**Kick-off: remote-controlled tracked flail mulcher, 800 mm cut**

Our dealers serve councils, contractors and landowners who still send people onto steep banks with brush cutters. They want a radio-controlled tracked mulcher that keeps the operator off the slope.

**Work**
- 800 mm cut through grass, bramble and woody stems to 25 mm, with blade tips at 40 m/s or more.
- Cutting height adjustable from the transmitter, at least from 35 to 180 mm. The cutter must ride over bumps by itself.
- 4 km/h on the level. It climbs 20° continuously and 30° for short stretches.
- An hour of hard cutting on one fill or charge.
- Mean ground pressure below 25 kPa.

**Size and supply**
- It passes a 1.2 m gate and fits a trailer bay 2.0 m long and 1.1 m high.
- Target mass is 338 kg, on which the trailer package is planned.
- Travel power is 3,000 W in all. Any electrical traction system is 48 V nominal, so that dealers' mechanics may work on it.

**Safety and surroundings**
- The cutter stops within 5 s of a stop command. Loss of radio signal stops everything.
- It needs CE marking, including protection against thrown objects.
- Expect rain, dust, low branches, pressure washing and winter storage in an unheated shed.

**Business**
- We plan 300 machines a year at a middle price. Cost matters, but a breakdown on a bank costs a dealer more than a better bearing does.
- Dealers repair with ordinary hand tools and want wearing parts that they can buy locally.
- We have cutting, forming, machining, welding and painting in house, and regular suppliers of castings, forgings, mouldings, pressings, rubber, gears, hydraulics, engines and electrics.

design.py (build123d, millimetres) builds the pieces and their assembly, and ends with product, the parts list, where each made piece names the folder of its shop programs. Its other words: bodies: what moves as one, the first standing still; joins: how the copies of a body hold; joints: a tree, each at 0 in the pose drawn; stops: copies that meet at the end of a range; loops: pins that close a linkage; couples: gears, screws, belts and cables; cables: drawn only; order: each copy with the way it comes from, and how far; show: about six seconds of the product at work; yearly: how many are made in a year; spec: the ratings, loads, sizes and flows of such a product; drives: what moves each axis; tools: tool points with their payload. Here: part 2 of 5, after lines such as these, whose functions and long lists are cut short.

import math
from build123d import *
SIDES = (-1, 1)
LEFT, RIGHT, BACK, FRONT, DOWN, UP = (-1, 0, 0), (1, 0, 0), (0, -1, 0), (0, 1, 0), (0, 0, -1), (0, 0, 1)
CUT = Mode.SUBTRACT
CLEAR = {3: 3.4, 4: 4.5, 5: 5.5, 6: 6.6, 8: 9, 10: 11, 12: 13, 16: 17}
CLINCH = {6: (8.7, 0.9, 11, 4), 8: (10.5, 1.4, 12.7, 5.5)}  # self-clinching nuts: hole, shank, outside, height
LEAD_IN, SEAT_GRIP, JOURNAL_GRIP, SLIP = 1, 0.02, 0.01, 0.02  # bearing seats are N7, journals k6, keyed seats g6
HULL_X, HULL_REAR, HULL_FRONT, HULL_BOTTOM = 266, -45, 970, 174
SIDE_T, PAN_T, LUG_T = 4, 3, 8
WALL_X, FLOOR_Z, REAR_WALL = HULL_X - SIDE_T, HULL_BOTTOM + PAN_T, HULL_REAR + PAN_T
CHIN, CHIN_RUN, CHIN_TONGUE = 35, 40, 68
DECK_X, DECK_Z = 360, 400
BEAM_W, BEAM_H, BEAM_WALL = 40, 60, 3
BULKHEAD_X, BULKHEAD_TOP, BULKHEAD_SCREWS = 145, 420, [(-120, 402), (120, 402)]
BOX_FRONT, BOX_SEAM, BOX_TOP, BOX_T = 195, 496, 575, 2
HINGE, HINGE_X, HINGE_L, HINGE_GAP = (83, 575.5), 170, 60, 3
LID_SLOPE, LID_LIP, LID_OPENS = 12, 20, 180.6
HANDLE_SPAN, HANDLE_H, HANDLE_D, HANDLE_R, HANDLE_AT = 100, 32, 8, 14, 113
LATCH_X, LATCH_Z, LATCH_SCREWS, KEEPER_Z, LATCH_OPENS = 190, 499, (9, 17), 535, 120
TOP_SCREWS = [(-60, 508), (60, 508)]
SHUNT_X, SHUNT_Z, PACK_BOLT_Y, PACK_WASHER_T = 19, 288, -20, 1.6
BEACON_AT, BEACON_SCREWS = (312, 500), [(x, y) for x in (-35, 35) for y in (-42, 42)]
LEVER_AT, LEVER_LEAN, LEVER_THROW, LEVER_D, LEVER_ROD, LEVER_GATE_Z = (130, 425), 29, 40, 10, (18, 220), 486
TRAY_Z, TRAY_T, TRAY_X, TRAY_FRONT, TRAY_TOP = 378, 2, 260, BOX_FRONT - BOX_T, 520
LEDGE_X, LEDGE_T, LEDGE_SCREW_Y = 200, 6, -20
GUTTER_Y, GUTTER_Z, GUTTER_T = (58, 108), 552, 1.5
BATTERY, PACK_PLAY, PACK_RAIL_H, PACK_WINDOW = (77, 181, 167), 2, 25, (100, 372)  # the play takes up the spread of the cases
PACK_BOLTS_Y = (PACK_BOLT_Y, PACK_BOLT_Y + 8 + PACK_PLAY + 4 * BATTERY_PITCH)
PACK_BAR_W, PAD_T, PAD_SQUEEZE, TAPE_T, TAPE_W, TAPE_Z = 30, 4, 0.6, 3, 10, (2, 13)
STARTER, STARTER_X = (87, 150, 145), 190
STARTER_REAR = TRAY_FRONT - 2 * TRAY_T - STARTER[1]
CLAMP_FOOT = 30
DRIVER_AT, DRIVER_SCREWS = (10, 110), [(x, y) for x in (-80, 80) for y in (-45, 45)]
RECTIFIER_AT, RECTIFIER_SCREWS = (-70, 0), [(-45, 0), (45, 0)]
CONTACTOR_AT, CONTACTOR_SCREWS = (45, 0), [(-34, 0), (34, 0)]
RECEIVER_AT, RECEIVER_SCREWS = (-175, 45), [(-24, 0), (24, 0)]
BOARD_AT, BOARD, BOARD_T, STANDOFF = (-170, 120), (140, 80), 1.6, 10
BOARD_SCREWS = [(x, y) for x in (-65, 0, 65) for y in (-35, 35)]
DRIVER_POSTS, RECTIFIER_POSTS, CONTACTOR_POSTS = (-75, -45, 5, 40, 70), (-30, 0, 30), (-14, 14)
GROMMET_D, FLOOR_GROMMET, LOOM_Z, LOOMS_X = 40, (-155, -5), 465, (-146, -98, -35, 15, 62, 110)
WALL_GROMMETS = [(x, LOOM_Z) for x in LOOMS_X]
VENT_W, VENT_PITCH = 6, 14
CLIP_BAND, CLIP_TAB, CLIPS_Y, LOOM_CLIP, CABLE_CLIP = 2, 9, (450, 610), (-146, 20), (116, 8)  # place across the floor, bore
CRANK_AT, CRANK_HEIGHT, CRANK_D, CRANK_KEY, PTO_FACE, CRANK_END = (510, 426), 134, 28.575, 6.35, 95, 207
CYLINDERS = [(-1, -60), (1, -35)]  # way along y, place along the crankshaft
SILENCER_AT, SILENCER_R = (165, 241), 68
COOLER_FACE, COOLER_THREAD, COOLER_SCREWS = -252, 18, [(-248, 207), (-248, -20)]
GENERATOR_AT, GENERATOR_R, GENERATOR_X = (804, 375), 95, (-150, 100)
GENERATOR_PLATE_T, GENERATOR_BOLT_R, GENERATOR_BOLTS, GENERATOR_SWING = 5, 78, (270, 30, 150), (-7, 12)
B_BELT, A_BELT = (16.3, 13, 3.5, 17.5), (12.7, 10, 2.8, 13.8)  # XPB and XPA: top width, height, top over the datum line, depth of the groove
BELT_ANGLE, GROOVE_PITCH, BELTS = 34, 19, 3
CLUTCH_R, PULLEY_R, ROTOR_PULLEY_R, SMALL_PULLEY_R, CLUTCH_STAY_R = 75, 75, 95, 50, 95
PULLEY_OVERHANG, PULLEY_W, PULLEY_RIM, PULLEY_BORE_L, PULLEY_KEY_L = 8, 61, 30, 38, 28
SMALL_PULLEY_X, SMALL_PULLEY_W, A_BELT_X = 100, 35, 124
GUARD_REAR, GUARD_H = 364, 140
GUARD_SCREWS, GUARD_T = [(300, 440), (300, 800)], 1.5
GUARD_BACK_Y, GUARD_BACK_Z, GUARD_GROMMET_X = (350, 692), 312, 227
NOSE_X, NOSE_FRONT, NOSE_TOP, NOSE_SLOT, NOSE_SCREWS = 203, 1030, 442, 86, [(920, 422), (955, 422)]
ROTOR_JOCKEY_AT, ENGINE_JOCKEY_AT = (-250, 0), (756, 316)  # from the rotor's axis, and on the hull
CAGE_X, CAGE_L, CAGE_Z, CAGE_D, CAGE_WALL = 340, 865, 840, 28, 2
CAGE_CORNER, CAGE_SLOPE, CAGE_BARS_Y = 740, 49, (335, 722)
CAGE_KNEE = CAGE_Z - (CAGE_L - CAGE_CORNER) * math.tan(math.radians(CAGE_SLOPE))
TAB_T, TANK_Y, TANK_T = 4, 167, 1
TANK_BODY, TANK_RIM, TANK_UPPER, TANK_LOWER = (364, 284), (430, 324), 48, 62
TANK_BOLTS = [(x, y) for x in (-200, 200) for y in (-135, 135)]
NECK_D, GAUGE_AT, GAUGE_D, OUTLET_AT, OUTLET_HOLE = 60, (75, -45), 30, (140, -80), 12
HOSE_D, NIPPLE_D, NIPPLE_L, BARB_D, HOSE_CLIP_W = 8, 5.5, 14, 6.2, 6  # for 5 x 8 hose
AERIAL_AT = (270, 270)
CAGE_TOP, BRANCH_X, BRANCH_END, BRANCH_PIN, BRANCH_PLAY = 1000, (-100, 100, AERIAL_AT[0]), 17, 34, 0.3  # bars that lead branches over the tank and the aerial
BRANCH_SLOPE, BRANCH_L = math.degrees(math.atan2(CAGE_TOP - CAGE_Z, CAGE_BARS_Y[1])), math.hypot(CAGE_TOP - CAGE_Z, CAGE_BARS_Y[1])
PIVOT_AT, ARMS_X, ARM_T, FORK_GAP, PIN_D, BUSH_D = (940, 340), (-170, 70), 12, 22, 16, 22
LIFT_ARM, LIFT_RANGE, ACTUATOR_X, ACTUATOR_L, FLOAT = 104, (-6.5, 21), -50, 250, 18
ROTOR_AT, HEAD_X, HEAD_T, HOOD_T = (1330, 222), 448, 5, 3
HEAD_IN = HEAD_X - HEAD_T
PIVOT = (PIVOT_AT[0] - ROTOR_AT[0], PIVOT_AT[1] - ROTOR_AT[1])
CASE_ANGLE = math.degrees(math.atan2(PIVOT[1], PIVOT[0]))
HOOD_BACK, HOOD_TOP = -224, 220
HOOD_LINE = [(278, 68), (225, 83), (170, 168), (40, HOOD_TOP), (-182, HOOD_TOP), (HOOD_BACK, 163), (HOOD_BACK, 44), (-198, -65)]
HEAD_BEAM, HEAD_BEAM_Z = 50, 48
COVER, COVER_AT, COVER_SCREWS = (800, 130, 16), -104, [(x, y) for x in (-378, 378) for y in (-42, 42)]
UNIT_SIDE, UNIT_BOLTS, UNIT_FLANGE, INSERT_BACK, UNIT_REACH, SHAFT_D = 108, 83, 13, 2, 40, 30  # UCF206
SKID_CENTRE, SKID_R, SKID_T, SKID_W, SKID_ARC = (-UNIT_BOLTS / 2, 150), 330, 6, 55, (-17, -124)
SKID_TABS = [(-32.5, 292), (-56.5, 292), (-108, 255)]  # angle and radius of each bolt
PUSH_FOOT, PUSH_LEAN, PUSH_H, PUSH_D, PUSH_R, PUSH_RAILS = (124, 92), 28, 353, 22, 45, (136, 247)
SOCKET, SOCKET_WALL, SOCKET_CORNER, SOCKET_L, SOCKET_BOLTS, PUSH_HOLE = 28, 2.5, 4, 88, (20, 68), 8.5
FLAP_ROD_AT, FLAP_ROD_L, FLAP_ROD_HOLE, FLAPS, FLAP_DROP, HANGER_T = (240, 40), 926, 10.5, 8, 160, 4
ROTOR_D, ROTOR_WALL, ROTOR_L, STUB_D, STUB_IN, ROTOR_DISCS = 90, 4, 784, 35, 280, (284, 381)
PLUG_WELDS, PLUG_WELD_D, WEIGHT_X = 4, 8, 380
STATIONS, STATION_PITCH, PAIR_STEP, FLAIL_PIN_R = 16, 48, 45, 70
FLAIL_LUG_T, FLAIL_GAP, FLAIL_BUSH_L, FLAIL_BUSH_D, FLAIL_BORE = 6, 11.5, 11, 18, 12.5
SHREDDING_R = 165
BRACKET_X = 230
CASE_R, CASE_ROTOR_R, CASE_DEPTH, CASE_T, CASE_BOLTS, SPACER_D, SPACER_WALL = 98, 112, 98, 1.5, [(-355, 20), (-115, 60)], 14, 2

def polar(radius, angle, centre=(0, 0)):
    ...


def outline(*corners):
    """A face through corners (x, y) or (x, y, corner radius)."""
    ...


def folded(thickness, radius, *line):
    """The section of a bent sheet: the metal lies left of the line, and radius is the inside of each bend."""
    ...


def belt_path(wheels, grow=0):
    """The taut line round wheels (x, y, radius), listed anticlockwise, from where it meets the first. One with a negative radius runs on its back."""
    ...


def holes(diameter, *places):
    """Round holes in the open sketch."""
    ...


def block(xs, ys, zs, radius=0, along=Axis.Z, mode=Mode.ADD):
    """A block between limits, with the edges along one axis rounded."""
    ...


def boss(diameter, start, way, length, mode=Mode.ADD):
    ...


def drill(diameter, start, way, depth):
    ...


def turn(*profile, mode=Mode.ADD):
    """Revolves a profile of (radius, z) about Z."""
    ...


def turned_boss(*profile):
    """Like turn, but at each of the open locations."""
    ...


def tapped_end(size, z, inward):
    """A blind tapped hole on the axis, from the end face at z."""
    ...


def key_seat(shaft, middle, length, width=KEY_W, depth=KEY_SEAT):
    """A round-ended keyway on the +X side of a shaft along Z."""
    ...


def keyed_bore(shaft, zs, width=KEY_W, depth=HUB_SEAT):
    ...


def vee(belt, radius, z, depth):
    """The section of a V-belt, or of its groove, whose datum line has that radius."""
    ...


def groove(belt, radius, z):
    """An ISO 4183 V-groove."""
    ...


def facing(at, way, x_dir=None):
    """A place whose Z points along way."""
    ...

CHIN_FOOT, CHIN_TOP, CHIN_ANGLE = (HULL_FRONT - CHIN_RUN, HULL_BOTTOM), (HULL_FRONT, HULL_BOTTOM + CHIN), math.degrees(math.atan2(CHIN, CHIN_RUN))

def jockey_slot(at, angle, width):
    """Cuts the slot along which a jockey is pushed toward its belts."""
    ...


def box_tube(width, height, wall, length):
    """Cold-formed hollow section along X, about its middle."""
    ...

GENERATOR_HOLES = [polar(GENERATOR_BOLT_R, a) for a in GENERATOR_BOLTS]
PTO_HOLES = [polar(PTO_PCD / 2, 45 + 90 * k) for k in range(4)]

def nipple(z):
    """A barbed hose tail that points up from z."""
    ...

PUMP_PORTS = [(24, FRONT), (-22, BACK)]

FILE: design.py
def make_fuel_pump():
    with BuildPart() as part:
        boss(34, (21, PUMP_PORTS[1][0], 30), FRONT, PUMP_PORTS[0][0] - PUMP_PORTS[1][0])
        fillet(part.edges().filter_by(GeomType.CIRCLE), 6)
        for y, way in PUMP_PORTS:
            with Locations(facing((21, y, 30), way)):
                nipple(0)
        drill(TAP_BORE, (21, -50, 30), FRONT, 100)
        block((0, 14), (-12, 12), (0, 24))
    return part.part


def make_silencer():
    """The can, its slotted heat shield, two header pipes and the tail pipe."""
    x, z = SILENCER_AT
    with BuildPart() as part:
        boss(2 * SILENCER_R, (x, -210, z), FRONT, 430)
        fillet(part.edges().filter_by(GeomType.CIRCLE), 5)
        drill(2 * SILENCER_R - 16, (x, -210, z), FRONT, 6)
        boss(2 * SILENCER_R - 44, (x, -208, z), FRONT, 6)
        slots = [Pos(x, y, z) * Rot(0, angle, 0) for row, angle in enumerate(range(-90, 61, 30)) for y in range(-165 + 40 * (row % 2), 200, 80)]
        with Locations(*slots):
            block((-4.5, 4.5), (-22, 22), (SILENCER_R - 5, SILENCER_R + 2), 4, mode=CUT)
        for way, at in CYLINDERS:
            port, elbow = Vector(at + 65, way * 170, 170), Vector(x - 55, way * 170, 170)
            boss(34, port, RIGHT, elbow.X - port.X)
            with Locations(elbow):
                Sphere(18)
            boss(34, elbow, (55, 0, z - 170), 45)
        with Locations(facing((x, 220, z), FRONT)):
            turned_boss((17, 0), (20, 0), (20, 30), (30, 45), (27, 45), (17, 30))  # flared tail pipe
        with Locations(facing((x, -204, z), BACK)):
            with PolarLocations(SILENCER_R - 15, 4, 45):
                boss(9, (0, 0, 0), UP, 4)  # screws of the end cap
        with Locations(*[Pos(x, y, z) * Rot(0, angle, 0) for y in (-197, 207) for angle in (-75, 45)]):
            boss(10, (0, 0, SILENCER_R - 1), UP, 5)  # screws of the heat shield
        extrude(Plane.XZ.offset(-20) * outline((60, 125), (85, 125), (125, 195), (105, 205)), 4)  # stay
    return part.part


CLUTCH_X = SMALL_PULLEY_X + SMALL_PULLEY_W
PULLEY_MIDDLE = PULLEY_W / 2 - PULLEY_OVERHANG
GROOVES = [PULLEY_MIDDLE + (k - (BELTS - 1) / 2) * GROOVE_PITCH for k in range(BELTS)]
FIRST_BELTS_X = [BRACKET_X - UNIT_REACH - z for z in GROOVES]
SECOND_BELTS_X = [HEAD_X + UNIT_REACH + z for z in GROOVES]


CLUTCH_HUB_R, CLUTCH_BOSS, CLUTCH_ROTOR_END, CLUTCH_HUB_END = 28, 2, 79, 102


def make_clutch():
    """Keyed hub and magnet rotor, and the pulley with its armature, which springs back onto the brake when the coil is off."""
    rim, armature, end = CLUTCH_R + B_BELT[2], CLUTCH_BOSS + PULLEY_W, CRANK_END + 1 - CLUTCH_X
    with BuildPart() as part:
        turn((0, 0), (22, 0), (22, CLUTCH_BOSS), (rim, CLUTCH_BOSS), (rim, armature), (76, armature), (76, CLUTCH_ROTOR_END), (CLUTCH_HUB_R, CLUTCH_ROTOR_END), (CLUTCH_HUB_R, CLUTCH_HUB_END),
             (CLUTCH_HUB_R + 3, CLUTCH_HUB_END), (CLUTCH_HUB_R + 3, CLUTCH_HUB_END + 3), (22.5, CLUTCH_HUB_END + 3), (22.5, end), (0, end))
        for x in FIRST_BELTS_X:
            groove(B_BELT, CLUTCH_R, x - CLUTCH_X)
        keyed_bore(CRANK_D, (0, end), CRANK_KEY, CRANK_KEY / 2 + 0.2)
    return part.part


def make_clutch_field():
    """Coil and brake ride on the hub. The forked tab stands loosely over a stay bolt, which takes the braking torque."""
    tip = -CLUTCH_STAY_R - 14
    with BuildPart() as part:
        turn((CLUTCH_HUB_R + 0.05, CLUTCH_ROTOR_END + 0.3), (72, CLUTCH_ROTOR_END + 0.3), (72, CLUTCH_HUB_END + 4, 4), (CLUTCH_HUB_R + 0.05, CLUTCH_HUB_END + 4))
        drill(2 * CLUTCH_HUB_R + 8, (0, 0, CLUTCH_HUB_END - 0.1), UP, 5)
        with BuildSketch(Plane.XY.offset(CLUTCH_HUB_END)):
            add(outline((-50, 36), (tip, 16, 4), (tip, -16, 4), (-50, -36)))
            SlotCenterPoint((tip, 0), (4 - CLUTCH_STAY_R, 0), CLEAR[10], mode=CUT)
        extrude(amount=4)
    return part.part


def make_generator_pulley():
    rim, middle = SMALL_PULLEY_R + A_BELT[2], A_BELT_X - SMALL_PULLEY_X
    with BuildPart() as part:
        turn((0, 0), (24, 0), (24, 2 * middle - SMALL_PULLEY_W), (rim, 2 * middle - SMALL_PULLEY_W), (rim, SMALL_PULLEY_W), (0, SMALL_PULLEY_W))
        groove(A_BELT, SMALL_PULLEY_R, middle)
        keyed_bore(CRANK_D, (0, SMALL_PULLEY_W), CRANK_KEY, CRANK_KEY / 2 + 0.2)
    return part.part


def make_generator():
    length = GENERATOR_X[1] - GENERATOR_X[0]
    with BuildPart() as part:
        r = GENERATOR_R
        turn((0, -length), (r, -length, 8), (r, 45 - length), (r - 4, 45 - length), (r - 4, -35), (r, -35), (r, 0), (0, 0))
        with Locations((0, 0, -length)):
            with PolarLocations(52, 12):
                block((-10, 10), (-4, 4), (-1, 6), 3, mode=CUT)
            with PolarLocations(78, 4):
                boss(13, (0, 0, 0), DOWN, 7)
        block((-20, 30), (r - 10, r + 18), (-90, -30), 4, Axis.Y)  # terminal box
        drill(25.1, (0, 0, 0), DOWN, 80)
        for place in GENERATOR_HOLES:
            drill(10, (*place, 0), DOWN, 26)
    return part.part


def make_generator_rotor():
    rim, middle = SMALL_PULLEY_R + A_BELT[2], A_BELT_X - GENERATOR_X[1]
    with BuildPart() as part:
        turn((0, -80), (12.5, -80), (12.5, middle - 10), (rim, middle - 10), (rim, middle + 10), (0, middle + 10))
        groove(A_BELT, SMALL_PULLEY_R, middle)
    return part.part


def make_vee_belt(belt, wheels):
    path = belt_path(wheels)
    with BuildPart() as part:
        start = Plane(path @ 0, x_dir=(path % 0).cross(Vector(UP)), z_dir=-(path % 0))
        sweep(start * outline(*vee(belt, 0, 0, belt[1])), path)
    return part.part


def make_cooler_guard():
    t, rear, top, foot = GUARD_T, -288, 226, -42
    face = COOLER_FACE - t
    with BuildPart() as part:
        block((face, COOLER_FACE), (rear + 4, -172), (foot, top - 4))
        extrude(Plane.XY.offset(foot) * folded(t, t, (face, rear + 4), (face, rear), (-165, rear)), top - 4 - foot)
        extrude(Plane.XZ.offset(172) * folded(t, t, (-215, top), (face, top), (face, top - 4)), -rear - 176)
        for y, z in COOLER_SCREWS:
            drill(CLEAR[6], (COOLER_FACE, y, z), LEFT, t)
    return part.part


def make_belt_guard():
    """Top, outer side and front over the clutch, the generator's belt and the first belt stage; short enough to come out behind the front post."""
    t, inner, side, front = GUARD_T, GENERATOR_X[1] + 4.5, HULL_X + 2, PIVOT_AT[0] + 20
    with BuildPart() as part:
        extrude(Plane.XZ.offset(-front) * folded(t, t, (inner, GUARD_H), (side, GUARD_H), (side, 0), (side + 50, 0)), front - GUARD_REAR)
        slope = [(GUARD_REAR - 34, GUARD_H - 42), (GUARD_REAR - 4, GUARD_H), (GUARD_REAR, GUARD_H)]
        extrude(Plane.YZ.offset(inner) * folded(t, t, *slope), side - 4 - inner)
        lip = [(inner - t, GENERATOR_AT[1] + 88 - DECK_Z), (inner - t, GUARD_H), (inner + 5, GUARD_H)]  # comes down to the generator's plate
        extrude(Plane.XZ.offset(2 - front) * folded(t, t, *lip), front - 2 - GUARD_BACK_Y[1])
        extrude(Plane.YZ.offset(inner + 2) * folded(t, t, (front - 5, GUARD_H), (front + t, GUARD_H), (front + t, 24)), side - 6 - inner)
        block((inner, NOSE_X + 3), (front, front + 5), (0, NOSE_TOP + 3 - DECK_Z), mode=CUT)
        block((HULL_X, DECK_X), (CAGE_L, front), (0, 8), mode=CUT)
        for place in GUARD_SCREWS:
            drill(CLEAR[6], (*place, 0), UP, t)
    return part.part


def make_guard_back():
    """Bolted to the engine's face, it closes the belt guard toward the engine and the rear."""
    (rear, front), t, top, eave = GUARD_BACK_Y, TRAY_T, DECK_Z + GUARD_H, DECK_Z + GUARD_H - 20
    with BuildPart() as part:
        with BuildSketch(Plane.YZ.offset(PTO_FACE)):
            add(outline((rear + 8, GUARD_BACK_Z), (front, GUARD_BACK_Z, 6), (front, top, 6), (rear + 22, top, 6), (rear + 8, eave)))
            with Locations(CRANK_AT):
                holes(40, (0, 0))
                holes(CLEAR[8], *PTO_HOLES)
        extrude(amount=t)
        extrude(Plane.XY.offset(GUARD_BACK_Z) * folded(t, t, (PTO_FACE, rear + 8), (PTO_FACE, rear), (WALL_X - 3, rear)), eave - GUARD_BACK_Z)
        drill(GROMMET_D, (GUARD_GROMMET_X, rear, CRANK_AT[1]), FRONT, t)
    return part.part


NOSE_IN = GENERATOR_X[1] + GENERATOR_PLATE_T


def nose_outline(rear, front, top):
    """A side of the nose guard; its lower edge follows the chin."""
    heel, toe = [polar(run, CHIN_ANGLE, (CHIN_TOP[0], CHIN_TOP[1] + 6)) for run in (10, CHIN_TONGUE - 2)]
    return outline((rear, heel[1], 6), heel, toe, (front, toe[1]), (front, top), (rear, top, 6)), toe[1]


def make_nose_guard():
    """Covers the pulley of the cross shaft where it stands out of the hull. It lifts off upward."""
    t, rear, width = GUARD_T, NOSE_SCREWS[0][0] - 18, NOSE_X - GUARD_T
    side, foot = nose_outline(rear, NOSE_FRONT - 2 * t, NOSE_TOP - 2 * t)
    with BuildPart() as part:
        extrude(Plane.YZ.offset(NOSE_IN) * side, t)
        extrude(Plane.XY.offset(foot) * folded(t, t, (width, NOSE_FRONT), (NOSE_IN, NOSE_FRONT), (NOSE_IN, NOSE_FRONT - 5)), NOSE_TOP - 3 * t - foot)
        extrude(Plane.XZ.offset(3 * t - NOSE_FRONT) * folded(t, t, (width, NOSE_TOP), (NOSE_IN, NOSE_TOP), (NOSE_IN, NOSE_TOP - 5)), NOSE_FRONT - 3 * t - rear - 8)
        for place in NOSE_SCREWS:
            drill(CLINCH[6][0], (NOSE_IN, *place), RIGHT, t)
    return part.part


def make_nose_cheek():
    with BuildPart() as part:
        with BuildSketch():
            add(nose_outline(PIVOT_AT[0] - 65, NOSE_FRONT, NOSE_TOP)[0])
            SlotCenterPoint((PIVOT_AT[0], HULL_BOTTOM), PIVOT_AT, NOSE_SLOT, mode=CUT)  # passes over the boss of the bearing unit
        extrude(amount=GUARD_T)
    return part.part


# ---------------------------------------------------------------- cage and tank

def round_tube(diameter, wall, start, end):
    """A tube along X."""
    with BuildSketch(Plane.YZ.offset(start)) as section:
        Circle(diameter / 2)
        Circle(diameter / 2 - wall, mode=CUT)
    extrude(section.sketch, end - start)


def mitre(x, inward, angle):
    """Cuts a tube's end through the axis at x; the +Z side is left the longer."""
    along, up = polar(1, angle)
    split(bisect_by=Plane((x, 0, 0), z_dir=(inward * along, 0, up)))


COPE_EAR = 4


def cope(diameter, x):
    """Notches a tube's end to sit on a like tube that stands along Z."""
    drill(diameter, (x, 0, -diameter), UP, 2 * diameter)


FOOT_D, FOOT_H, FOOT_PLUG_L = 34, 4, 18
POST_FOOT = DECK_Z + FOOT_H
POST_L, FRONT_POST_L = CAGE_TOP + CAGE_D / 2 - BOX_T - POST_FOOT, CAGE_KNEE - POST_FOOT
SLOPE_L = math.hypot(CAGE_L - CAGE_CORNER, CAGE_Z - CAGE_KNEE)
TOP_MITRE, KNEE_MITRE = CAGE_SLOPE / 2, (90 - CAGE_SLOPE) / 2


def make_rear_post():
    with BuildPart() as part:
        round_tube(CAGE_D, CAGE_WALL, 0, POST_L)
    return part.part


def make_front_post():
    with BuildPart() as part:
        round_tube(CAGE_D, CAGE_WALL, 0, FRONT_POST_L + CAGE_D)
        mitre(FRONT_POST_L, -1, KNEE_MITRE)
    return part.part


def make_cage_slope():
    with BuildPart() as part:
        round_tube(CAGE_D, CAGE_WALL, -CAGE_D, SLOPE_L + CAGE_D)
        mitre(0, 1, TOP_MITRE)
        mitre(SLOPE_L, -1, KNEE_MITRE)
    return part.part


def make_side_rail():
    with BuildPart() as part:
        round_tube(CAGE_D, CAGE_WALL, COPE_EAR, CAGE_CORNER + CAGE_D)
        cope(CAGE_D, 0)
        mitre(CAGE_CORNER, -1, TOP_MITRE)
    return part.part


def make_cross_bar():
    with BuildPart() as part:
        round_tube(CAGE_D, CAGE_WALL, COPE_EAR - CAGE_X, CAGE_X - COPE_EAR)
        for s in SIDES:
            cope(CAGE_D, s * CAGE_X)
    return part.part


def make_rear_bar():
    """Its front ears are cut away for the side rails."""
    with BuildPart() as part:
        round_tube(CAGE_D, CAGE_WALL, COPE_EAR - CAGE_X, CAGE_X - COPE_EAR)
        for s in SIDES:
            cope(CAGE_D, s * CAGE_X)
            block((s * CAGE_X, s * (CAGE_X - CAGE_D / 2)), (0, CAGE_D), (-CAGE_D, CAGE_D), mode=CUT)
    return part.part


def make_branch_bar():
    """Drawn from the axis of the high rear bar. Its bolts are only snug, and act as pins; it comes off for the tank."""
    with BuildPart() as part:
        round_tube(CAGE_D, CAGE_WALL, BRANCH_END, BRANCH_L - BRANCH_END)
        for x in (BRANCH_PIN, BRANCH_L - BRANCH_PIN):
            drill(PUSH_HOLE, (x, 0, -CAGE_D), UP, 2 * CAGE_D)
    return part.part


def make_branch_lug():
    """Sits on a cross bar; two of them hold an end of a branch bar."""
    with BuildPart() as part:
        with BuildSketch():
            add(outline((4, -12), (BRANCH_PIN + 12, -12, 11), (BRANCH_PIN + 12, 12, 11), (4, 12)))
            holes(CAGE_D, (0, 0))
            holes(CLEAR[8], (BRANCH_PIN, 0))
        extrude(amount=TAB_T)
    return part.part


def make_post_cap():
    with BuildPart() as part:
        with BuildSketch():
            Circle(CAGE_D / 2 - 0.5)
        extrude(amount=BOX_T)
    return part.part


def make_foot_plug():
    """A post is welded onto its flange, and a bolt from below draws it onto the deck."""
    r = CAGE_D / 2 - CAGE_WALL - 0.1
    with BuildPart() as part:
        turn((5, 0), (FOOT_D / 2, 0), (FOOT_D / 2, FOOT_H), (r, FOOT_H), (r, FOOT_PLUG_L - 1), (r - 1, FOOT_PLUG_L), (5, FOOT_PLUG_L))
    return part.part


def make_tank_tab():
    with BuildPart() as part:
        with BuildSketch():
            add(outline((-14, -14, 4), (14, -14, 4), (14, 40, 4), (-14, 40, 4)))
            holes(CLEAR[6], (0, 0))
        extrude(amount=TAB_T)
    return part.part


def make_aerial_tab():
    reach = CAGE_X - AERIAL_AT[0] + 8
    with BuildPart() as part:
        with BuildSketch():
            add(outline((-22, -22, 12), (reach, -22, 4), (reach, 22, 4), (-22, 22, 12)))
            holes(12.5, (0, 0))
        extrude(amount=TAB_T)
    return part.part


AERIAL_STUD = 14


def make_aerial():
    with BuildPart() as part:
        turn((0, -AERIAL_STUD), (6, -AERIAL_STUD), (6, 0), (22, 0), (19, 26, 8), (0, 26))
    return part.part


TANK_DRAFT, TANK_CORNER, TANK_EDGE, TANK_ROOT = 7, 38, 14, 4


def tank_form(depth, inset, slab=10):
    """The drawn shape of a tank half on a slab: its outside with inset 0, its inside with inset TANK_T."""
    side = inset * (1 / math.cos(math.radians(TANK_DRAFT)) - math.tan(math.radians(TANK_DRAFT)))
    with BuildPart() as form:
        with BuildSketch(Plane.XY.offset(TANK_T - inset)):
            RectangleRounded(TANK_BODY[0] - 2 * side, TANK_BODY[1] - 2 * side, TANK_CORNER - side)
        extrude(amount=depth - TANK_T, taper=TANK_DRAFT)
        fillet(form.edges().group_by(Axis.Z)[-1], TANK_EDGE - inset)
        block((-280, 280), (-240, 240), (-slab, TANK_T - inset))
        fillet(form.faces().filter_by(Plane.XY).sort_by(Axis.Z)[1].inner_wires()[0].edges(), TANK_ROOT + inset)
    return form.part


def tank_half(depth):
    add(tank_form(depth, 0))
    add(tank_form(depth, TANK_T), mode=CUT)
    block(*[(-size / 2, size / 2) for size in TANK_RIM], (-20, 100), 16, mode=Mode.INTERSECT)
    for place in TANK_BOLTS:
        drill(CLEAR[6], (*place, 0), UP, TANK_T)


def make_tank_top():
    with BuildPart() as part:
        tank_half(TANK_UPPER)
        drill(NECK_D - 10, (0, 0, TANK_UPPER), DOWN, TANK_T)
        drill(GAUGE_D, (*GAUGE_AT, TANK_UPPER), DOWN, TANK_T)
    return part.part


def make_tank_bottom():
    with BuildPart() as part:
        tank_half(TANK_LOWER)
        drill(OUTLET_HOLE, (-OUTLET_AT[0], OUTLET_AT[1], TANK_LOWER), DOWN, TANK_T)
    return part.part


NECK_L, NECK_THREAD, OUTLET_L = 17, 9, 11


def make_filler_neck():  # M60 x 2
    r, bore, relief = NECK_D / 2, NECK_D / 2 - 5, NECK_L - NECK_THREAD
    with BuildPart() as part:
        turn((bore, 0), (r - 1.5, 0), (r - 1.5, relief), (r, relief), (r, NECK_L - 1.5), (r - 1.5, NECK_L), (bore, NECK_L))
    return part.part


def make_tank_outlet():
    with BuildPart() as part:
        turn((5, 0), (10, 0), (10, OUTLET_L - 0.5), (9.5, OUTLET_L), (5, OUTLET_L))
    return part.part


def make_filler_cap():
    """Its origin lies on the neck's rim."""
    with BuildPart() as part:
        turn((NECK_D / 2, -12), (46, -12), (46, 3, 5), (0, 5), (0, 0), (NECK_D / 2, 0))
        with PolarLocations(52, 10):
            Cylinder(9, 40, mode=CUT)
    return part.part


def make_fuel_gauge():
    with BuildPart() as part:
        block((-32, 32), (-20, 20), (0, 5), 16)
        block((-20, 20), (-7, 7), (4, 5), 3, mode=CUT)
        turn((0, 0), (GAUGE_D / 2 + 0.4, 0), (GAUGE_D / 2 + 0.4, -TANK_T), (GAUGE_D / 2 + 2, -TANK_T), (GAUGE_D / 2 - 1, -10), (0, -10))  # its collar, 3 thick, is squeezed 13%
        boss(22, (0, 0, -10), DOWN, 70)  # float guide
    return part.part


TAP_BORE, TAP_PLUG_D, TAP_PLUG_AT, TAP_L, FILTER_L = 3.5, 9, 11, 18, 28


def make_fuel_tap():
    with BuildPart() as part:
        boss(10, (0, 0, 0), DOWN, 10)
        extrude(outline(*[polar(9.8, 60 * k) for k in range(6)]), 4)
        block((-7, 7), (-7, 7), (4, TAP_L), 3)
        nipple(TAP_L)
        drill(TAP_BORE, (0, 0, -10), UP, 10 + TAP_L + NIPPLE_L)
        drill(TAP_PLUG_D + 0.05, (0, -5, TAP_PLUG_AT), FRONT, 12)
    return part.part


def make_tap_plug():
    with BuildPart() as part:
        boss(TAP_PLUG_D, (0, -4.9, 0), FRONT, 14)
        block((-2, 2), (9, 13), (-5, 12), 1.5, Axis.Y)
        drill(TAP_BORE, (0, 0, -5), UP, 10)
    return part.part


def make_fuel_filter():
    end = FILTER_L / 2
    with BuildPart() as part:
        turn((0, -end), (11, -end, 2), (11, end - 7), (4, end), (0, end))
        with Locations(Rot(0, 0, 0), Rot(180, 0, 0)):
            nipple(end)
        drill(TAP_BORE, (0, 0, -end - NIPPLE_L), UP, FILTER_L + 2 * NIPPLE_L)
    return part.part


def make_hose_clip():
    """A spring band with two ears, drawn from the hose's end."""
    zs = (2, 2 + HOSE_CLIP_W)
    with BuildPart() as part:
        boss(HOSE_D + 1.2, (0, 0, zs[0]), UP, HOSE_CLIP_W)
        for s in SIDES:
            block((0, HOSE_D / 2 + 4), (s * 2, s * 2.7), zs)
        drill(HOSE_D - 0.2, (0, 0, zs[0]), UP, HOSE_CLIP_W)
    return part.part


# ---------------------------------------------------------------- rear box

LID = Pos(0, *HINGE) * Rot(LID_SLOPE, 0, 0)
LID_TOP = BOX_TOP - HINGE[1]


def under_lid(y):
    """The height of the lid's underside."""
    slope = math.radians(LID_SLOPE)
    return HINGE[1] + (y - HINGE[0]) * math.tan(slope) + (LID_TOP - BOX_T) / math.cos(slope)


def make_box_hood():
    with BuildPart() as part:
        extrude(Plane.YZ * folded(BOX_T, BOX_T, (BOX_FRONT, BOX_SEAM), (BOX_FRONT, BOX_TOP), (HINGE[0] + HINGE_GAP, BOX_TOP)), HULL_X - BOX_T, both=True)
        for x, z in TOP_SCREWS:
            drill(CLEAR[6], (x, BOX_FRONT, z), BACK, BOX_T)
        with BuildSketch(Plane((STARTER_X - 30, BOX_FRONT, BOX_TOP - 32), x_dir=RIGHT, z_dir=BACK)):  # warm air leaves here, far from the board
            with GridLocations(VENT_PITCH, 0, 12, 1):
                SlotOverall(30, VENT_W, rotation=90)
        extrude(amount=BOX_T, mode=CUT)
    return part.part


def cheek_outline():
    return outline((HULL_REAR, BOX_SEAM), (BOX_FRONT, BOX_SEAM), (BOX_FRONT, BOX_TOP, 4), (HINGE[0] + HINGE_GAP, BOX_TOP), (HINGE[0], under_lid(HINGE[0])),
                   (HULL_REAR, under_lid(HULL_REAR), 3))


def make_box_cheek():
    with BuildPart() as part:
        extrude(cheek_outline(), BOX_T)
    return part.part


def make_drain_cheek():
    """The right cheek, through which the gutter drains."""
    with BuildPart() as part:
        extrude(cheek_outline(), BOX_T)
        block((GUTTER_Y[0] + 5, GUTTER_Y[1] - 5), (GUTTER_Z + GUTTER_T, GUTTER_Z + GUTTER_T + 8), (0, BOX_T), 2, mode=CUT)
    return part.part


def make_gutter():
    """Catches what comes in along the lid's hinge. It is welded tight to both cheeks."""
    rear, front = GUTTER_Y
    with BuildPart() as part:
        line = [(rear, round(under_lid(rear)) - 2), (rear, GUTTER_Z), (front, GUTTER_Z), (front, BOX_TOP - BOX_T)]
        extrude(Plane.YZ * folded(GUTTER_T, GUTTER_T, *line), HULL_X - BOX_T, both=True)
    return part.part


RAIL_SCREWS = [(s * LATCH_X, LATCH_Z + z) for s in SIDES for z in LATCH_SCREWS]


def make_box_rail():
    with BuildPart() as part:
        with BuildSketch():
            half, top = HULL_X - BOX_T, under_lid(HULL_REAR) - 3
            add(outline((-half, BOX_SEAM), (half, BOX_SEAM), (half, top), (-half, top)))
            holes(3, *RAIL_SCREWS)
        extrude(amount=PAN_T)
    return part.part


def make_knob_tab():
    with BuildPart() as part:
        with BuildSketch():
            add(outline((-8, -12, 4), (30, -12, 4), (30, 45, 4), (-8, 45, 4)))
            holes(6, (0, 0))
        extrude(amount=LUG_T)
    return part.part


LIP_FACE = HULL_REAR - 1 - BOX_T


def make_lid():
    """Drawn shut, about the hinge's axis."""
    front, rear = -HINGE_GAP, LIP_FACE - HINGE[0]
    top = lambda y: under_lid(y + HINGE[0]) - HINGE[1] + BOX_T / math.cos(math.radians(LID_SLOPE))
    with BuildPart() as part:
        extrude(Plane.YZ * folded(BOX_T, BOX_T, (front, top(front)), (rear, top(rear)), (rear, top(rear) - LID_LIP)), HULL_X, both=True)
        for s in SIDES:
            with Locations(Rot(LID_SLOPE, 0, 0)):
                drill(CLEAR[5], (s * HANDLE_SPAN / 2, -HANDLE_AT, LID_TOP), DOWN, BOX_T)
    return part.part


HANDLE_TAP = 10


def make_handle():
    with BuildPart() as part:
        with BuildLine(Plane.XZ):
            half = HANDLE_SPAN / 2
            FilletPolyline((-half, 0), (-half, HANDLE_H), (half, HANDLE_H), (half, 0), radius=HANDLE_R)
        with BuildSketch():
            with Locations((-half, 0)):
                Circle(HANDLE_D / 2)
        sweep()
        for s in SIDES:
            drill(5, (s * half, 0, 0), UP, HANDLE_TAP)
            drill(4.2, (s * half, 0, 0), UP, HANDLE_TAP + 3)
    return part.part

def hinge_leaf(way, knuckles):
    """A leaf that lies under the sheet, and its knuckles about X."""
    under = LID_TOP - BOX_T
    block((-HINGE_L / 2, HINGE_L / 2), (way * 3, way * 20), (under - 1, under))
    for start, end in knuckles:
        boss(5.4, (start, 0, 0), RIGHT, end - start)
        block((start, end), (0, way * 3), (under - 1, under + 0.6))


def make_fixed_leaf():
    with BuildPart() as part:
        hinge_leaf(1, [(-HINGE_L / 2, -10.1), (10.1, HINGE_L / 2)])
        boss(3, (-HINGE_L / 2, 0, 0), RIGHT, HINGE_L)
    return part.part


def make_moving_leaf():
    with BuildPart() as part:
        hinge_leaf(-1, [(-10, 10)])
        drill(3.1, (-10, 0, 0), RIGHT, 20)
    return part.part


LATCH_PIVOT = 6


def make_latch_base():
    """Drawn on the box's face, with Y up."""
    with BuildPart() as part:
        block((-5, 5), (-3, 22), (0, 1.2), 1.5)
        block((-4, 4), (-3, 3), (0, LATCH_PIVOT + 3), 2, Axis.X)
        boss(2.5, (-6, 0, LATCH_PIVOT), RIGHT, 12)
        for y in LATCH_SCREWS:
            drill(CLEAR[3], (0, y, 0), UP, 2)
    return part.part


def make_latch_lever():
    """Its wire loop draws the keeper down."""
    catch = KEEPER_Z - LATCH_Z + 4
    with BuildPart() as part:
        for s in SIDES:
            block((s * 4.1, s * 6), (-3, 26), (3, LATCH_PIVOT + 3), 2, Axis.X)
            block((s * 4.4, s * 6), (24, catch + 1.6), (LATCH_PIVOT - 0.8, LATCH_PIVOT + 0.8))
        block((-6, 6), (4, 24), (LATCH_PIVOT + 2, LATCH_PIVOT + 3))
        block((-6, 6), (catch, catch + 1.6), (LATCH_PIVOT - 0.8, LATCH_PIVOT + 0.8))
        drill(2.6, (-6, 0, LATCH_PIVOT), RIGHT, 12)
        for y in LATCH_SCREWS:
            drill(6, (0, y, 0), UP, LATCH_PIVOT + 3)
    return part.part


def make_latch_keeper():
    with BuildPart() as part:
        block((-4, 4), (-4, 4), (0, 1.2))
        block((-4, 4), (2.8, 4), (0, 5))
    return part.part


MODULES = [(DRIVER_AT, DRIVER_SCREWS), (RECTIFIER_AT, RECTIFIER_SCREWS), (CONTACTOR_AT, CONTACTOR_SCREWS), (RECEIVER_AT, RECEIVER_SCREWS)]
MODULE_HOLES = [(at[0] + x, at[1] + y) for at, screws in MODULES for x, y in screws]
STANDOFFS = [(BOARD_AT[0] + x, BOARD_AT[1] + y) for x, y in BOARD_SCREWS]
STARTER_HOLE = (STARTER_X, STARTER_REAR - CLAMP_FOOT)
LEDGE_HOLES = [(s * LEDGE_X, LEDGE_SCREW_Y) for s in SIDES]
CLINCH_NUTS, STANDOFF_HOLE = BULKHEAD_SCREWS + TOP_SCREWS, 4.2


def make_tray():
    """Floor and front wall of the electrics' room. The starter clamp's nut is clinched in, so that battery is changed from above."""
    with BuildPart() as part:
        extrude(Plane.YZ * folded(TRAY_T, TRAY_T, (REAR_WALL + 1, 0), (TRAY_FRONT, 0), (TRAY_FRONT, TRAY_TOP - TRAY_Z)), TRAY_X, both=True)
        for size, places in ((CLEAR[5], MODULE_HOLES), (STANDOFF_HOLE, STANDOFFS), (CLEAR[6], LEDGE_HOLES), (CLINCH[8][0], [STARTER_HOLE]), (GROMMET_D, [FLOOR_GROMMET])):
            for place in places:
                drill(size, (*place, 0), UP, TRAY_T)
        for size, places in ((CLINCH[6][0], CLINCH_NUTS), (GROMMET_D, WALL_GROMMETS)):
            for x, z in places:
                drill(size, (x, TRAY_FRONT, z - TRAY_Z), BACK, TRAY_T)
    return part.part


def make_battery_clamp():
    """Two bolts from under the floor draw it down on the traction batteries."""
    with BuildPart() as part:
        block((-PACK_BAR_W / 2, PACK_BAR_W / 2), (PACK_BOLTS_Y[0] - 12, PACK_BOLTS_Y[1] + 12), (0, LUG_T), 8)
        for y in PACK_BOLTS_Y:
            drill(8, (0, y, 0), UP, LUG_T)
    return part.part


def make_battery_pad():
    with BuildPart() as part:
        block((-PACK_BAR_W / 2, PACK_BAR_W / 2), (PACK_BOLTS_Y[0] + 6, PACK_BOLTS_Y[1] - 6), (-PAD_T, 0))
    return part.part


def make_battery_tape():
    """Stuck round the foot of each case, low and high by turns, it presses on the neighbouring cases and the rails."""
    half, zs = BATTERY[0] / 2, (0, TAPE_W)
    with BuildPart() as part:
        block((-half - TAPE_T, half + TAPE_T), (-TAPE_T, BATTERY[1] + TAPE_T), zs, 4 + TAPE_T)
        block((-half, half), (0, BATTERY[1]), zs, 4, mode=CUT)
    return part.part


def make_battery_rail():
    rear, front = PACK_BOLTS_Y
    with BuildPart() as part:
        extrude(outline((rear, 0), (front, 0), (front, PACK_RAIL_H, 10), (rear, PACK_RAIL_H, 10)), PAN_T)
    return part.part


def make_starter_clamp():
    """Foot, back, top and two wings, drawn from the battery's rear bottom edge."""
    t, side, height = BOX_T, STARTER[0] / 2 + 0.5, STARTER[2]
    with BuildPart() as part:
        extrude(Plane.YZ * folded(t, t, (-CLAMP_FOOT - 12, 0), (-t, 0), (-t, height), (80, height)), side - t, both=True)
        extrude(Plane.XY.offset(40) * folded(t, t, (side, 36), (side, -t), (-side, -t), (-side, 36)), height - 70)
        drill(CLEAR[8], (0, -CLAMP_FOOT, 0), UP, t)
    return part.part


POST_X, POST_IN, POST_H, POST_THREAD = 22, 20, 6, 10


def battery_posts(size):
    return [(s * POST_X, size[1] - POST_IN, size[2] + POST_H) for s in SIDES]


def make_battery(size):
    """Drawn from its rear bottom edge; plus is on the left."""
    with BuildPart() as part:
        block((-size[0] / 2, size[0] / 2), (0, size[1]), (0, size[2]), 4)
        for post in battery_posts(size):
            boss(12, post, DOWN, POST_H)
            drill(5, post, DOWN, POST_THREAD)
    return part.part


def tapped_base(screws):
    for place in screws:
        drill(5, (*place, 0), UP, 10)


def make_motor_driver():
    with BuildPart() as part:
        block((-90, 90), (-55, 55), (0, 34), 4)
        for y in range(-50, 11, 10):
            block((-86, 86), (y, y + 3), (34, 52))
        for x in DRIVER_POSTS:
            boss(12, (x, 38, 34), UP, 8)
        tapped_base(DRIVER_SCREWS)
    return part.part


def make_rectifier():
    with BuildPart() as part:
        block((-55, 55), (-32, 32), (0, 22), 4)
        for x in range(-50, 50, 12):
            block((x, x + 4), (-30, 8), (22, 38))
        for x in RECTIFIER_POSTS:
            boss(10, (x, 21, 22), UP, 8)
        tapped_base(RECTIFIER_SCREWS)
    return part.part


def make_contactor():
    with BuildPart() as part:
        block((-42, 42), (-14, 14), (0, 12), 8)
        boss(52, (0, 0, 0), UP, 56)
        for x in CONTACTOR_POSTS:
            boss(10, (x, 0, 56), UP, 12)
        tapped_base(CONTACTOR_SCREWS)
    return part.part


COAX_SOCKET = (10, -8)


def make_receiver():
    with BuildPart() as part:
        block((-31, 31), (-17, 17), (0, 16), 3)
        boss(7, (*COAX_SOCKET, 16), UP, 10)
        tapped_base(RECEIVER_SCREWS)
    return part.part


def make_shunt():
    with BuildPart() as part:
        block((-45, 45), (-14, 14), (0, 16), 5)
        tapped_base([(s * SHUNT_X, 0) for s in SIDES])
    return part.part


FUSE_STRAP, FUSE_REACH = 2.5, 35


def make_main_fuse():
    """Its strap is screwed to the pack's plus post, so that no lead is without a fuse."""
    with BuildPart() as part:
        block((-FUSE_REACH, 9), (-9, 9), (0, FUSE_STRAP), 4)
        block((-FUSE_REACH - 11, 11 - FUSE_REACH), (-11, 11), (0, 24), 3)
        boss(14, (-FUSE_REACH, 0, 24), UP, 10)
        drill(CLEAR[5], (0, 0, 0), UP, FUSE_STRAP)
    return part.part


ISOLATOR_BACK, ISOLATOR_NECK, ISOLATOR_STUD = 52, 12, 10


def make_isolator():
    """Drawn from the inside of the wall: body and two studs behind it, neck and key before it."""
    with BuildPart() as part:
        turn((0, -40), (22, -40, 3), (22, 0), (11, 0), (11, ISOLATOR_NECK), (0, ISOLATOR_NECK))
        block((-10, 10), (-3, 3), (ISOLATOR_NECK, 34), 4, Axis.Y)
        for s in SIDES:
            boss(10, (0, s * ISOLATOR_STUD, -ISOLATOR_BACK), UP, 12)
    return part.part


CONTROL_FUSE_AT, CONTROL_FUSE_L = (95, 178, 536), 44


def make_control_fuse():
    with BuildPart() as part:
        block((-15, 15), (-7, 7), (-7, 20), 3)
        boss(9, (-CONTROL_FUSE_L / 2, 0, 0), RIGHT, CONTROL_FUSE_L)
    return part.part


def make_cable_clip(bore):
    """Drawn from the floor under its middle; its tab points along X."""
    r = bore / 2 + CLIP_BAND
    with BuildPart() as part:
        boss(2 * r, (0, -7.5, r), FRONT, 15)
        block((0, r + CLIP_TAB + 8), (-7.5, 7.5), (0, CLIP_BAND))
        drill(bore, (0, -7.5, r), FRONT, 15)
        drill(CLEAR[6], (r + CLIP_TAB, 0, 0), UP, CLIP_BAND)
    return part.part


def make_control_board():
    with BuildPart() as part:
        with BuildSketch():
            Rectangle(*BOARD)
            holes(3.2, *BOARD_SCREWS)
        extrude(amount=BOARD_T)
    return part.part


def make_grommet():
    r, bore, sheet = GROMMET_D / 2, GROMMET_D / 2 - 4, TRAY_T
    with BuildPart() as part:
        turn((bore, -3), (r + 3, -3), (r + 3, 0), (r, 0), (r, sheet), (r + 3, sheet), (r + 3, sheet + 3), (bore, sheet + 3))
    return part.part


GLAND_THREAD = 12


def make_gland():
    with BuildPart() as part:
        hexagon(19, 5)
        turn((0, -GLAND_THREAD), (8, -GLAND_THREAD), (8, 5), (9.5, 5), (9.5, 20, 5), (0, 20))
        drill(4.2, (0, 0, -GLAND_THREAD), UP, GLAND_THREAD + 20)
    return part.part


def make_stop_button():
    with BuildPart() as part:
        turn((0, -40), (11, -40), (11, 0), (15, 0), (15, 8), (10, 8), (10, 14), (20, 14), (20, 24, 6), (0, 27))
    return part.part


def make_key_switch():
    with BuildPart() as part:
        turn((0, -40), (11, -40), (11, 0), (14, 0), (14, 12, 3), (0, 12))
        block((-3, 3), (-12, 12), (12, 30), 5, Axis.X)
    return part.part


def make_toggle_switch():
    with BuildPart() as part:
        boss(12, (0, 0, 0), DOWN, 24)
        extrude(outline(*[polar(8, 60 * k) for k in range(6)]), 2)
        turn((0, 2), (2, 2), (3, 16, 2), (0, 16))
    return part.part


def make_ring_nut(size):
    with BuildPart() as part:
        extrude(outline(*[polar(size / 2 + 5, 60 * k) for k in range(6)]), 4)
        drill(size, (0, 0, 0), UP, 4)
    return part.part


BEACON_BASE = 30


def make_beacon_base():
    with BuildPart() as part:
        boss(100, (0, 0, 0), UP, BEACON_BASE)
        for place in BEACON_SCREWS:
            boss(18, (*place, 0), UP, 4)
            drill(12, (*place, 4), UP, BEACON_BASE)
            drill(CLEAR[5], (*place, 0), UP, 4)
    return part.part


def make_beacon_lens():
    with BuildPart() as part:
        ribs = [corner for z in range(8, 50, 8) for corner in ((48 - z / 16, z), (47 - z / 16, z + 4))]
        turn((44, 0), (48, 0), *ribs, (44, 68, 10), (0, 70), (0, 66), (40, 64, 7))
    return part.part


def make_thumb_screw():
    with BuildPart() as part:
        boss(18, (0, 0, 0), UP, 9)
        with PolarLocations(10.5, 8):
            Cylinder(2.5, 30, mode=CUT)
        boss(6, (0, 0, 0), DOWN, 10)
    return part.part


LEVER_PLATE_X, LEVER_PLATE_T, CHOKE_EYE = HULL_X + 1.6, 8, (16, 33)
LEVER_X = LEVER_PLATE_X + LEVER_PLATE_T + LEVER_D / 2


def make_lever_plate():
    with BuildPart() as part:
        with BuildSketch():
            add(outline((-13, -13, 12), (13, -13, 10), (29, 28, 8), (29, 46, 8), (-13, 46, 4)))
            holes(8.3, (0, 0))
            holes(8, CHOKE_EYE)
        extrude(amount=LEVER_PLATE_T)
    return part.part


KNOB_THREAD = 24


def make_lever_rod():  # M10 under the knob
    r, length = LEVER_D / 2, LEVER_ROD[1] - LEVER_ROD[0]
    with BuildPart() as part:
        turn((0, 0), (r, 0), (r, length - LEAD_IN), (r - LEAD_IN, length), (0, length))
    return part.part


def make_lever_knob():
    with BuildPart() as part:
        turn((LEVER_D / 2, 4 - KNOB_THREAD), (8, 4 - KNOB_THREAD), (13, 28, 6), (0, 28), (0, 0), (LEVER_D / 2, 0))
    return part.part


SHEATH_AT = (LEVER_PLATE_X + LEVER_PLATE_T + 3, 185, 459)


def make_sheath_lug():
    """The sheath of the choke's cable butts on it, and the wire runs on to the lever."""
    reach = SHEATH_AT[0] - HULL_X
    with BuildPart() as part:
        with BuildSketch():
            add(outline((-reach, -10), (8, -10, 6), (8, 10, 6), (-reach, 10)))
            holes(3, (0, 0))
        extrude(amount=PAN_T)
    return part.part


def make_lever_gate():
    """The lever meets one end of the notch or the other."""
    rise = LEVER_GATE_Z + PAN_T - LEVER_AT[1]
    rear, front = [s * (rise * math.tan(math.radians(a)) + LEVER_D / 2 / math.cos(math.radians(a))) for s, a in zip(SIDES, (LEVER_LEAN, LEVER_THROW - LEVER_LEAN))]
    with BuildPart() as part:
        extrude(outline((0, rear - 10), (22, rear - 10, 3), (22, rear), (8, rear), (8, front), (22, front), (22, front + 10, 3), (0, front + 10)), PAN_T)
    return part.part


# ---------------------------------------------------------------- flail head, about the rotor's axis

UNIT_HOLES = [(x * UNIT_BOLTS / 2, y * UNIT_BOLTS / 2) for x in SIDES for y in SIDES]
SKID_BOLTS = [polar(radius, angle, SKID_CENTRE) for angle, radius in SKID_TABS]
PUSH_BOLTS = [polar(rise, 90 - PUSH_LEAN, PUSH_FOOT) for rise in SOCKET_BOLTS]
BEAM_BACK = HOOD_BACK - HEAD_BEAM
ROTOR_SLOT, CASE_WHEELS = STUB_D + 5, [(0, 0, CASE_ROTOR_R), (*PIVOT, CASE_R), (*ROTOR_JOCKEY_AT, CASE_R)]


def unit_seat(at, bore):
    """The holes for a UCF206 flange bearing."""
    with Locations(at):
        holes(bore, (0, 0))
        holes(CLEAR[10], *UNIT_HOLES)


def head_side_outline():
    nose = [polar(SKID_R + 3, angle, SKID_CENTRE) for angle in (-70, -42, -13.5)]
    add(outline((-19, -152), (*nose[0], 60), (*polar(SKID_R + 20, -42, SKID_CENTRE), 320), nose[2], (230, 89), (175, 174, 40), (42, HOOD_TOP + 5, 60), (-185, HOOD_TOP + 5, 20),
                (HOOD_BACK - 5, 165), (BEAM_BACK - 5, 160, 10), (BEAM_BACK - 5, HEAD_BEAM_Z - 5, 8), (HOOD_BACK - 5, HEAD_BEAM_Z - 5), (-202, -69), (-116, -112)))


def head_side_holes():
    unit_seat((0, 0), ROTOR_SLOT)
    holes(CLEAR[12], *SKID_BOLTS)
    holes(CLEAR[8], *PUSH_BOLTS)
    holes(FLAP_ROD_HOLE, FLAP_ROD_AT)


def make_left_head_side():
    with BuildPart() as part:
        with BuildSketch():
            head_side_outline()
            head_side_holes()
        extrude(amount=HEAD_T)
    return part.part


def make_right_head_side():
    """Its tail backs the belt case and carries the cross shaft; the rotor comes up through the slot."""
    with BuildPart() as part:
        with BuildSketch():
            head_side_outline()
            add(Face(belt_path(CASE_WHEELS, 5)))
            head_side_holes()
            unit_seat(PIVOT, SHAFT_D + 10)
            with Locations((0, -100)):
                Rectangle(ROTOR_SLOT, 200, mode=CUT)
            holes(CLEAR[8], *CASE_BOLTS)
            jockey_slot(ROTOR_JOCKEY_AT, CASE_ANGLE - 90, CLEAR[10])
        extrude(amount=HEAD_T)
    return part.part


def make_slot_cover():
    """Shuts the rotor's slot from inside, under the two lower nuts of the bearing."""
    half, lap = UNIT_SIDE / 2 + 2, ROTOR_SLOT / 2 + 12
    with BuildPart() as part:
        with BuildSketch():
            add(outline((-half, 0, 6), (-half, -half, 20), (-lap, -146, 6), (lap, -150, 6), (half, -half, 20), (half, 0, 6)))
            holes(STUB_D + 2, (0, 0))
            holes(CLEAR[10], *[at for at in UNIT_HOLES if at[1] < 0])
        extrude(amount=HOOD_T)
    return part.part


def make_hood():
    with BuildPart() as part:
        extrude(Plane.YZ * folded(HOOD_T, HOOD_T, *HOOD_LINE), HEAD_IN, both=True)
        block((-340, 340), (COVER_AT - 45, COVER_AT + 45), (HOOD_TOP - HOOD_T, HOOD_TOP), 15, mode=CUT)  # hatch
        for x, y in COVER_SCREWS:
            drill(CLEAR[6], (x, COVER_AT + y, HOOD_TOP), DOWN, HOOD_T)
    return part.part


def make_head_cover():
    (length, width, height), t, corner = COVER, GUARD_T, 4
    with BuildPart() as part:
        extrude(Plane.YZ * folded(t, t, (width / 2, 0), (width / 2, height), (-width / 2, height), (-width / 2, 0)), length / 2 - corner, both=True)
        extrude(Plane.XZ * folded(t, t, (length / 2, 0), (length / 2, height), (-length / 2, height), (-length / 2, 0)), width / 2 - corner, both=True)
        for place in COVER_SCREWS:
            drill(CLEAR[6], (*place, height), DOWN, t)
    return part.part


COVER_SPACER_D, COVER_SPACER_L = 20, COVER[2] - GUARD_T


def make_cover_spacer():
    with BuildPart() as part:
        boss(COVER_SPACER_D, (0, 0, 0), UP, COVER_SPACER_L)
        drill(6, (0, 0, 0), UP, COVER_SPACER_L)
    return part.part


def make_head_beam():
    with BuildPart() as part:
        box_tube(HEAD_BEAM, HEAD_BEAM, BEAM_WALL, 2 * HEAD_IN)
    return part.part


def make_shredding_bar():
    reach, depth = STATIONS * STATION_PITCH / 2, HOOD_TOP - HOOD_T - SHREDDING_R
    with BuildPart() as part:
        teeth = [corner for k in range(STATIONS) for corner in ((reach - STATION_PITCH * k, -depth), (reach - STATION_PITCH * (k + 0.5), 14 - depth))]
        extrude(outline((-reach, 0), (reach, 0), *teeth, (-reach, -depth)), HEAD_T)
    return part.part


def beam_saddle():
    """The corners by which a plate sits on the top and back of the head's beam."""
    top = HEAD_BEAM_Z + HEAD_BEAM
    return [(HOOD_BACK, top + 28), (HOOD_BACK, top), (BEAM_BACK, top), (BEAM_BACK, HEAD_BEAM_Z + 4)]


def make_lift_arm():
    with BuildPart() as part:
        with BuildSketch():
            add(outline(*beam_saddle(), (PIVOT[0] - 27, PIVOT[1] - 22, 22), (PIVOT[0] - 27, PIVOT[1] + 27, 22)))
            holes(BUSH_D, PIVOT)
        extrude(amount=ARM_T)
    return part.part


def make_lift_lever():
    """The head's weight lies on the actuator at the slot's front end; the slot lets it ride up 10 degrees on its skids."""
    y, z = PIVOT[0], PIVOT[1] - LIFT_ARM
    with BuildPart() as part:
        with BuildSketch():
            add(outline(*beam_saddle(), (y + 8, z - 19, 18), (y - FLOAT - 20, z - 19, 18), (y - FLOAT - 20, z + 16, 18), (BEAM_BACK - 10, HEAD_BEAM_Z + HEAD_BEAM + 28, 20)))
            SlotCenterPoint((y - FLOAT / 2, z), (y, z), PIN_D + 0.3, mode=CUT)
        extrude(amount=LUG_T)
    return part.part


def make_bearing_bracket():
    half = UNIT_SIDE / 2 + 4
    with BuildPart() as part:
        with BuildSketch():
            add(outline(*beam_saddle(), (PIVOT[0] - half, PIVOT[1] - half, 12), (PIVOT[0] - half, PIVOT[1] + half, 12), (PIVOT[0] + half, PIVOT[1] + half, 20)))
            unit_seat(PIVOT, SHAFT_D + 10)
        extrude(amount=LUG_T)
    return part.part


BUSH_L, PIN_GRIP, CLIP_T = FORK_GAP - 2, FORK_GAP + 2 * LUG_T + 0.3, 1.3


def make_pivot_bush():
    """Pressed in 0.07 tight. The collars of the two bushes face outward and take the head's side load."""
    r, bore, collar = BUSH_D / 2 + 0.035, PIN_D / 2, (BUSH_L - ARM_T) / 2
    with BuildPart() as part:
        turn((bore + 0.5, 0), (13.5, 0), (14, 0.5), (14, collar), (r, collar), (r, BUSH_L - 0.5), (r - 0.5, BUSH_L), (bore + 0.5, BUSH_L), (bore, BUSH_L - 0.5), (bore, 0.5))
    return part.part


CLIP_GROOVE = 1.5


def make_pivot_pin():  # grooved for a DIN 6799 clip of 12
    r, end = PIN_D / 2 - 0.05, -PIN_GRIP - 6
    with BuildPart() as part:
        turn((0, 4), (10.5, 4), (11, 3.5), (11, 0), (r, 0), (r, -PIN_GRIP), (6, -PIN_GRIP), (6, -PIN_GRIP - CLIP_GROOVE), (r, -PIN_GRIP - CLIP_GROOVE),
             (r, end + LEAD_IN), (r - LEAD_IN, end), (0, end))
    return part.part


def make_actuator_case():
    with BuildPart() as part:
        block((-10.5, 10.5), (-15, 32), (-15, 15), 12, Axis.X)
        block((-32, 88), (26, 74), (-35, 35), 22, Axis.Y)
        boss(46, (0, 74, 0), FRONT, 115)
        boss(60, (55, 74, 0), FRONT, 105)
        drill(30.1, (0, 80, 0), FRONT, 130)
        drill(PIN_D + 0.1, (-11, 0, 0), RIGHT, 22)
    return part.part


def make_actuator_rod():
    with BuildPart() as part:
        boss(30, (0, -44, 0), BACK, 106)
        block((-10.5, 10.5), (-15, 15), (-15, 15), 12, Axis.X)
        block((-10.5, 10.5), (-45, -5), (-10, 10))
        drill(PIN_D + 0.1, (-11, 0, 0), RIGHT, 22)
    return part.part


PLUG_HOLES = [((s * (ROTOR_DISCS[0] + LUG_T / 2), *polar(ROTOR_D / 2, a)), (0, *polar(-1, a))) for s in SIDES for a in range(0, 360, 360 // PLUG_WELDS)]


def make_rotor_tube():
    """The inner discs are plug-welded to it through the holes."""
    with BuildPart() as part:
        round_tube(ROTOR_D, ROTOR_WALL, -ROTOR_L / 2, ROTOR_L / 2)
        for at, way in PLUG_HOLES:
            drill(PLUG_WELD_D, at, way, 2 * ROTOR_WALL)
    return part.part


def make_rotor_disc():
    r, bore, c = ROTOR_D / 2 - ROTOR_WALL - 0.05, STUB_D / 2 + 0.025, LEAD_IN
    with BuildPart() as part:
        turn((bore, 0), (r, 0), (r, LUG_T - c), (r - c, LUG_T), (bore + c, LUG_T), (bore, LUG_T - c))
    return part.part


def make_balance_weight():
    """Two at each end of the rotor. They are turned out of opposition until it runs within grade G6.3, and welded there."""
    with BuildPart() as part:
        with BuildSketch():
            add(outline((30, -22), (ROTOR_D / 2 + 12, -22, 6), (ROTOR_D / 2 + 12, 22, 6), (30, 22)))
            holes(ROTOR_D, (0, 0))
        extrude(amount=LUG_T)
    return part.part


SHAFT_END = HEAD_X + UNIT_REACH + PULLEY_BORE_L - 1
STUB_SHOULDER, LEFT_STUB_L, RIGHT_STUB_L = HEAD_X + INSERT_BACK - STUB_IN, HEAD_X + UNIT_REACH - STUB_IN, SHAFT_END - STUB_IN
LEFT_SHOULDER = STUB_SHOULDER - 3  # stands clear of its bearing, whatever the welded head measures
PULLEY_KEY_AT = PULLEY_BORE_L / 2 - 1  # from a shaft's end


JOURNAL_D, JOURNAL_STOCK, RELIEF_D, RELIEF_W = SHAFT_D - SLIP, 0.4, SHAFT_D - 0.6, 3


def rotor_stub(length, shoulder, stock):
    """Stock is what the lathe leaves on the journal, which is ground between centres when the rotor is welded."""
    r, c = JOURNAL_D / 2 + stock, LEAD_IN + stock
    turn((0, 0), (STUB_D / 2, 0), (STUB_D / 2, shoulder), (RELIEF_D / 2, shoulder), (RELIEF_D / 2, shoulder + RELIEF_W), (r, shoulder + RELIEF_W),
         (r, length - c), (r - c, length), (0, length))


def make_left_stub(stock=0):
    with BuildPart() as part:
        rotor_stub(LEFT_STUB_L, LEFT_SHOULDER, stock)
    return part.part


def make_right_stub(stock=0):
    with BuildPart() as part:
        rotor_stub(RIGHT_STUB_L, STUB_SHOULDER, stock)
        tapped_end(10, RIGHT_STUB_L, -1)
        key_seat(SHAFT_D, RIGHT_STUB_L - PULLEY_KEY_AT, PULLEY_KEY_L)
    return part.part


def make_flail_lug():
    with BuildPart() as part:
        with BuildSketch():
            add(outline((30, -26), (FLAIL_PIN_R + 17, -15, 14), (FLAIL_PIN_R + 17, 15, 14), (30, 26)))
            holes(ROTOR_D, (0, 0))
            holes(FLAIL_BORE, (FLAIL_PIN_R, 0))
        extrude(amount=FLAIL_LUG_T)
    return part.part
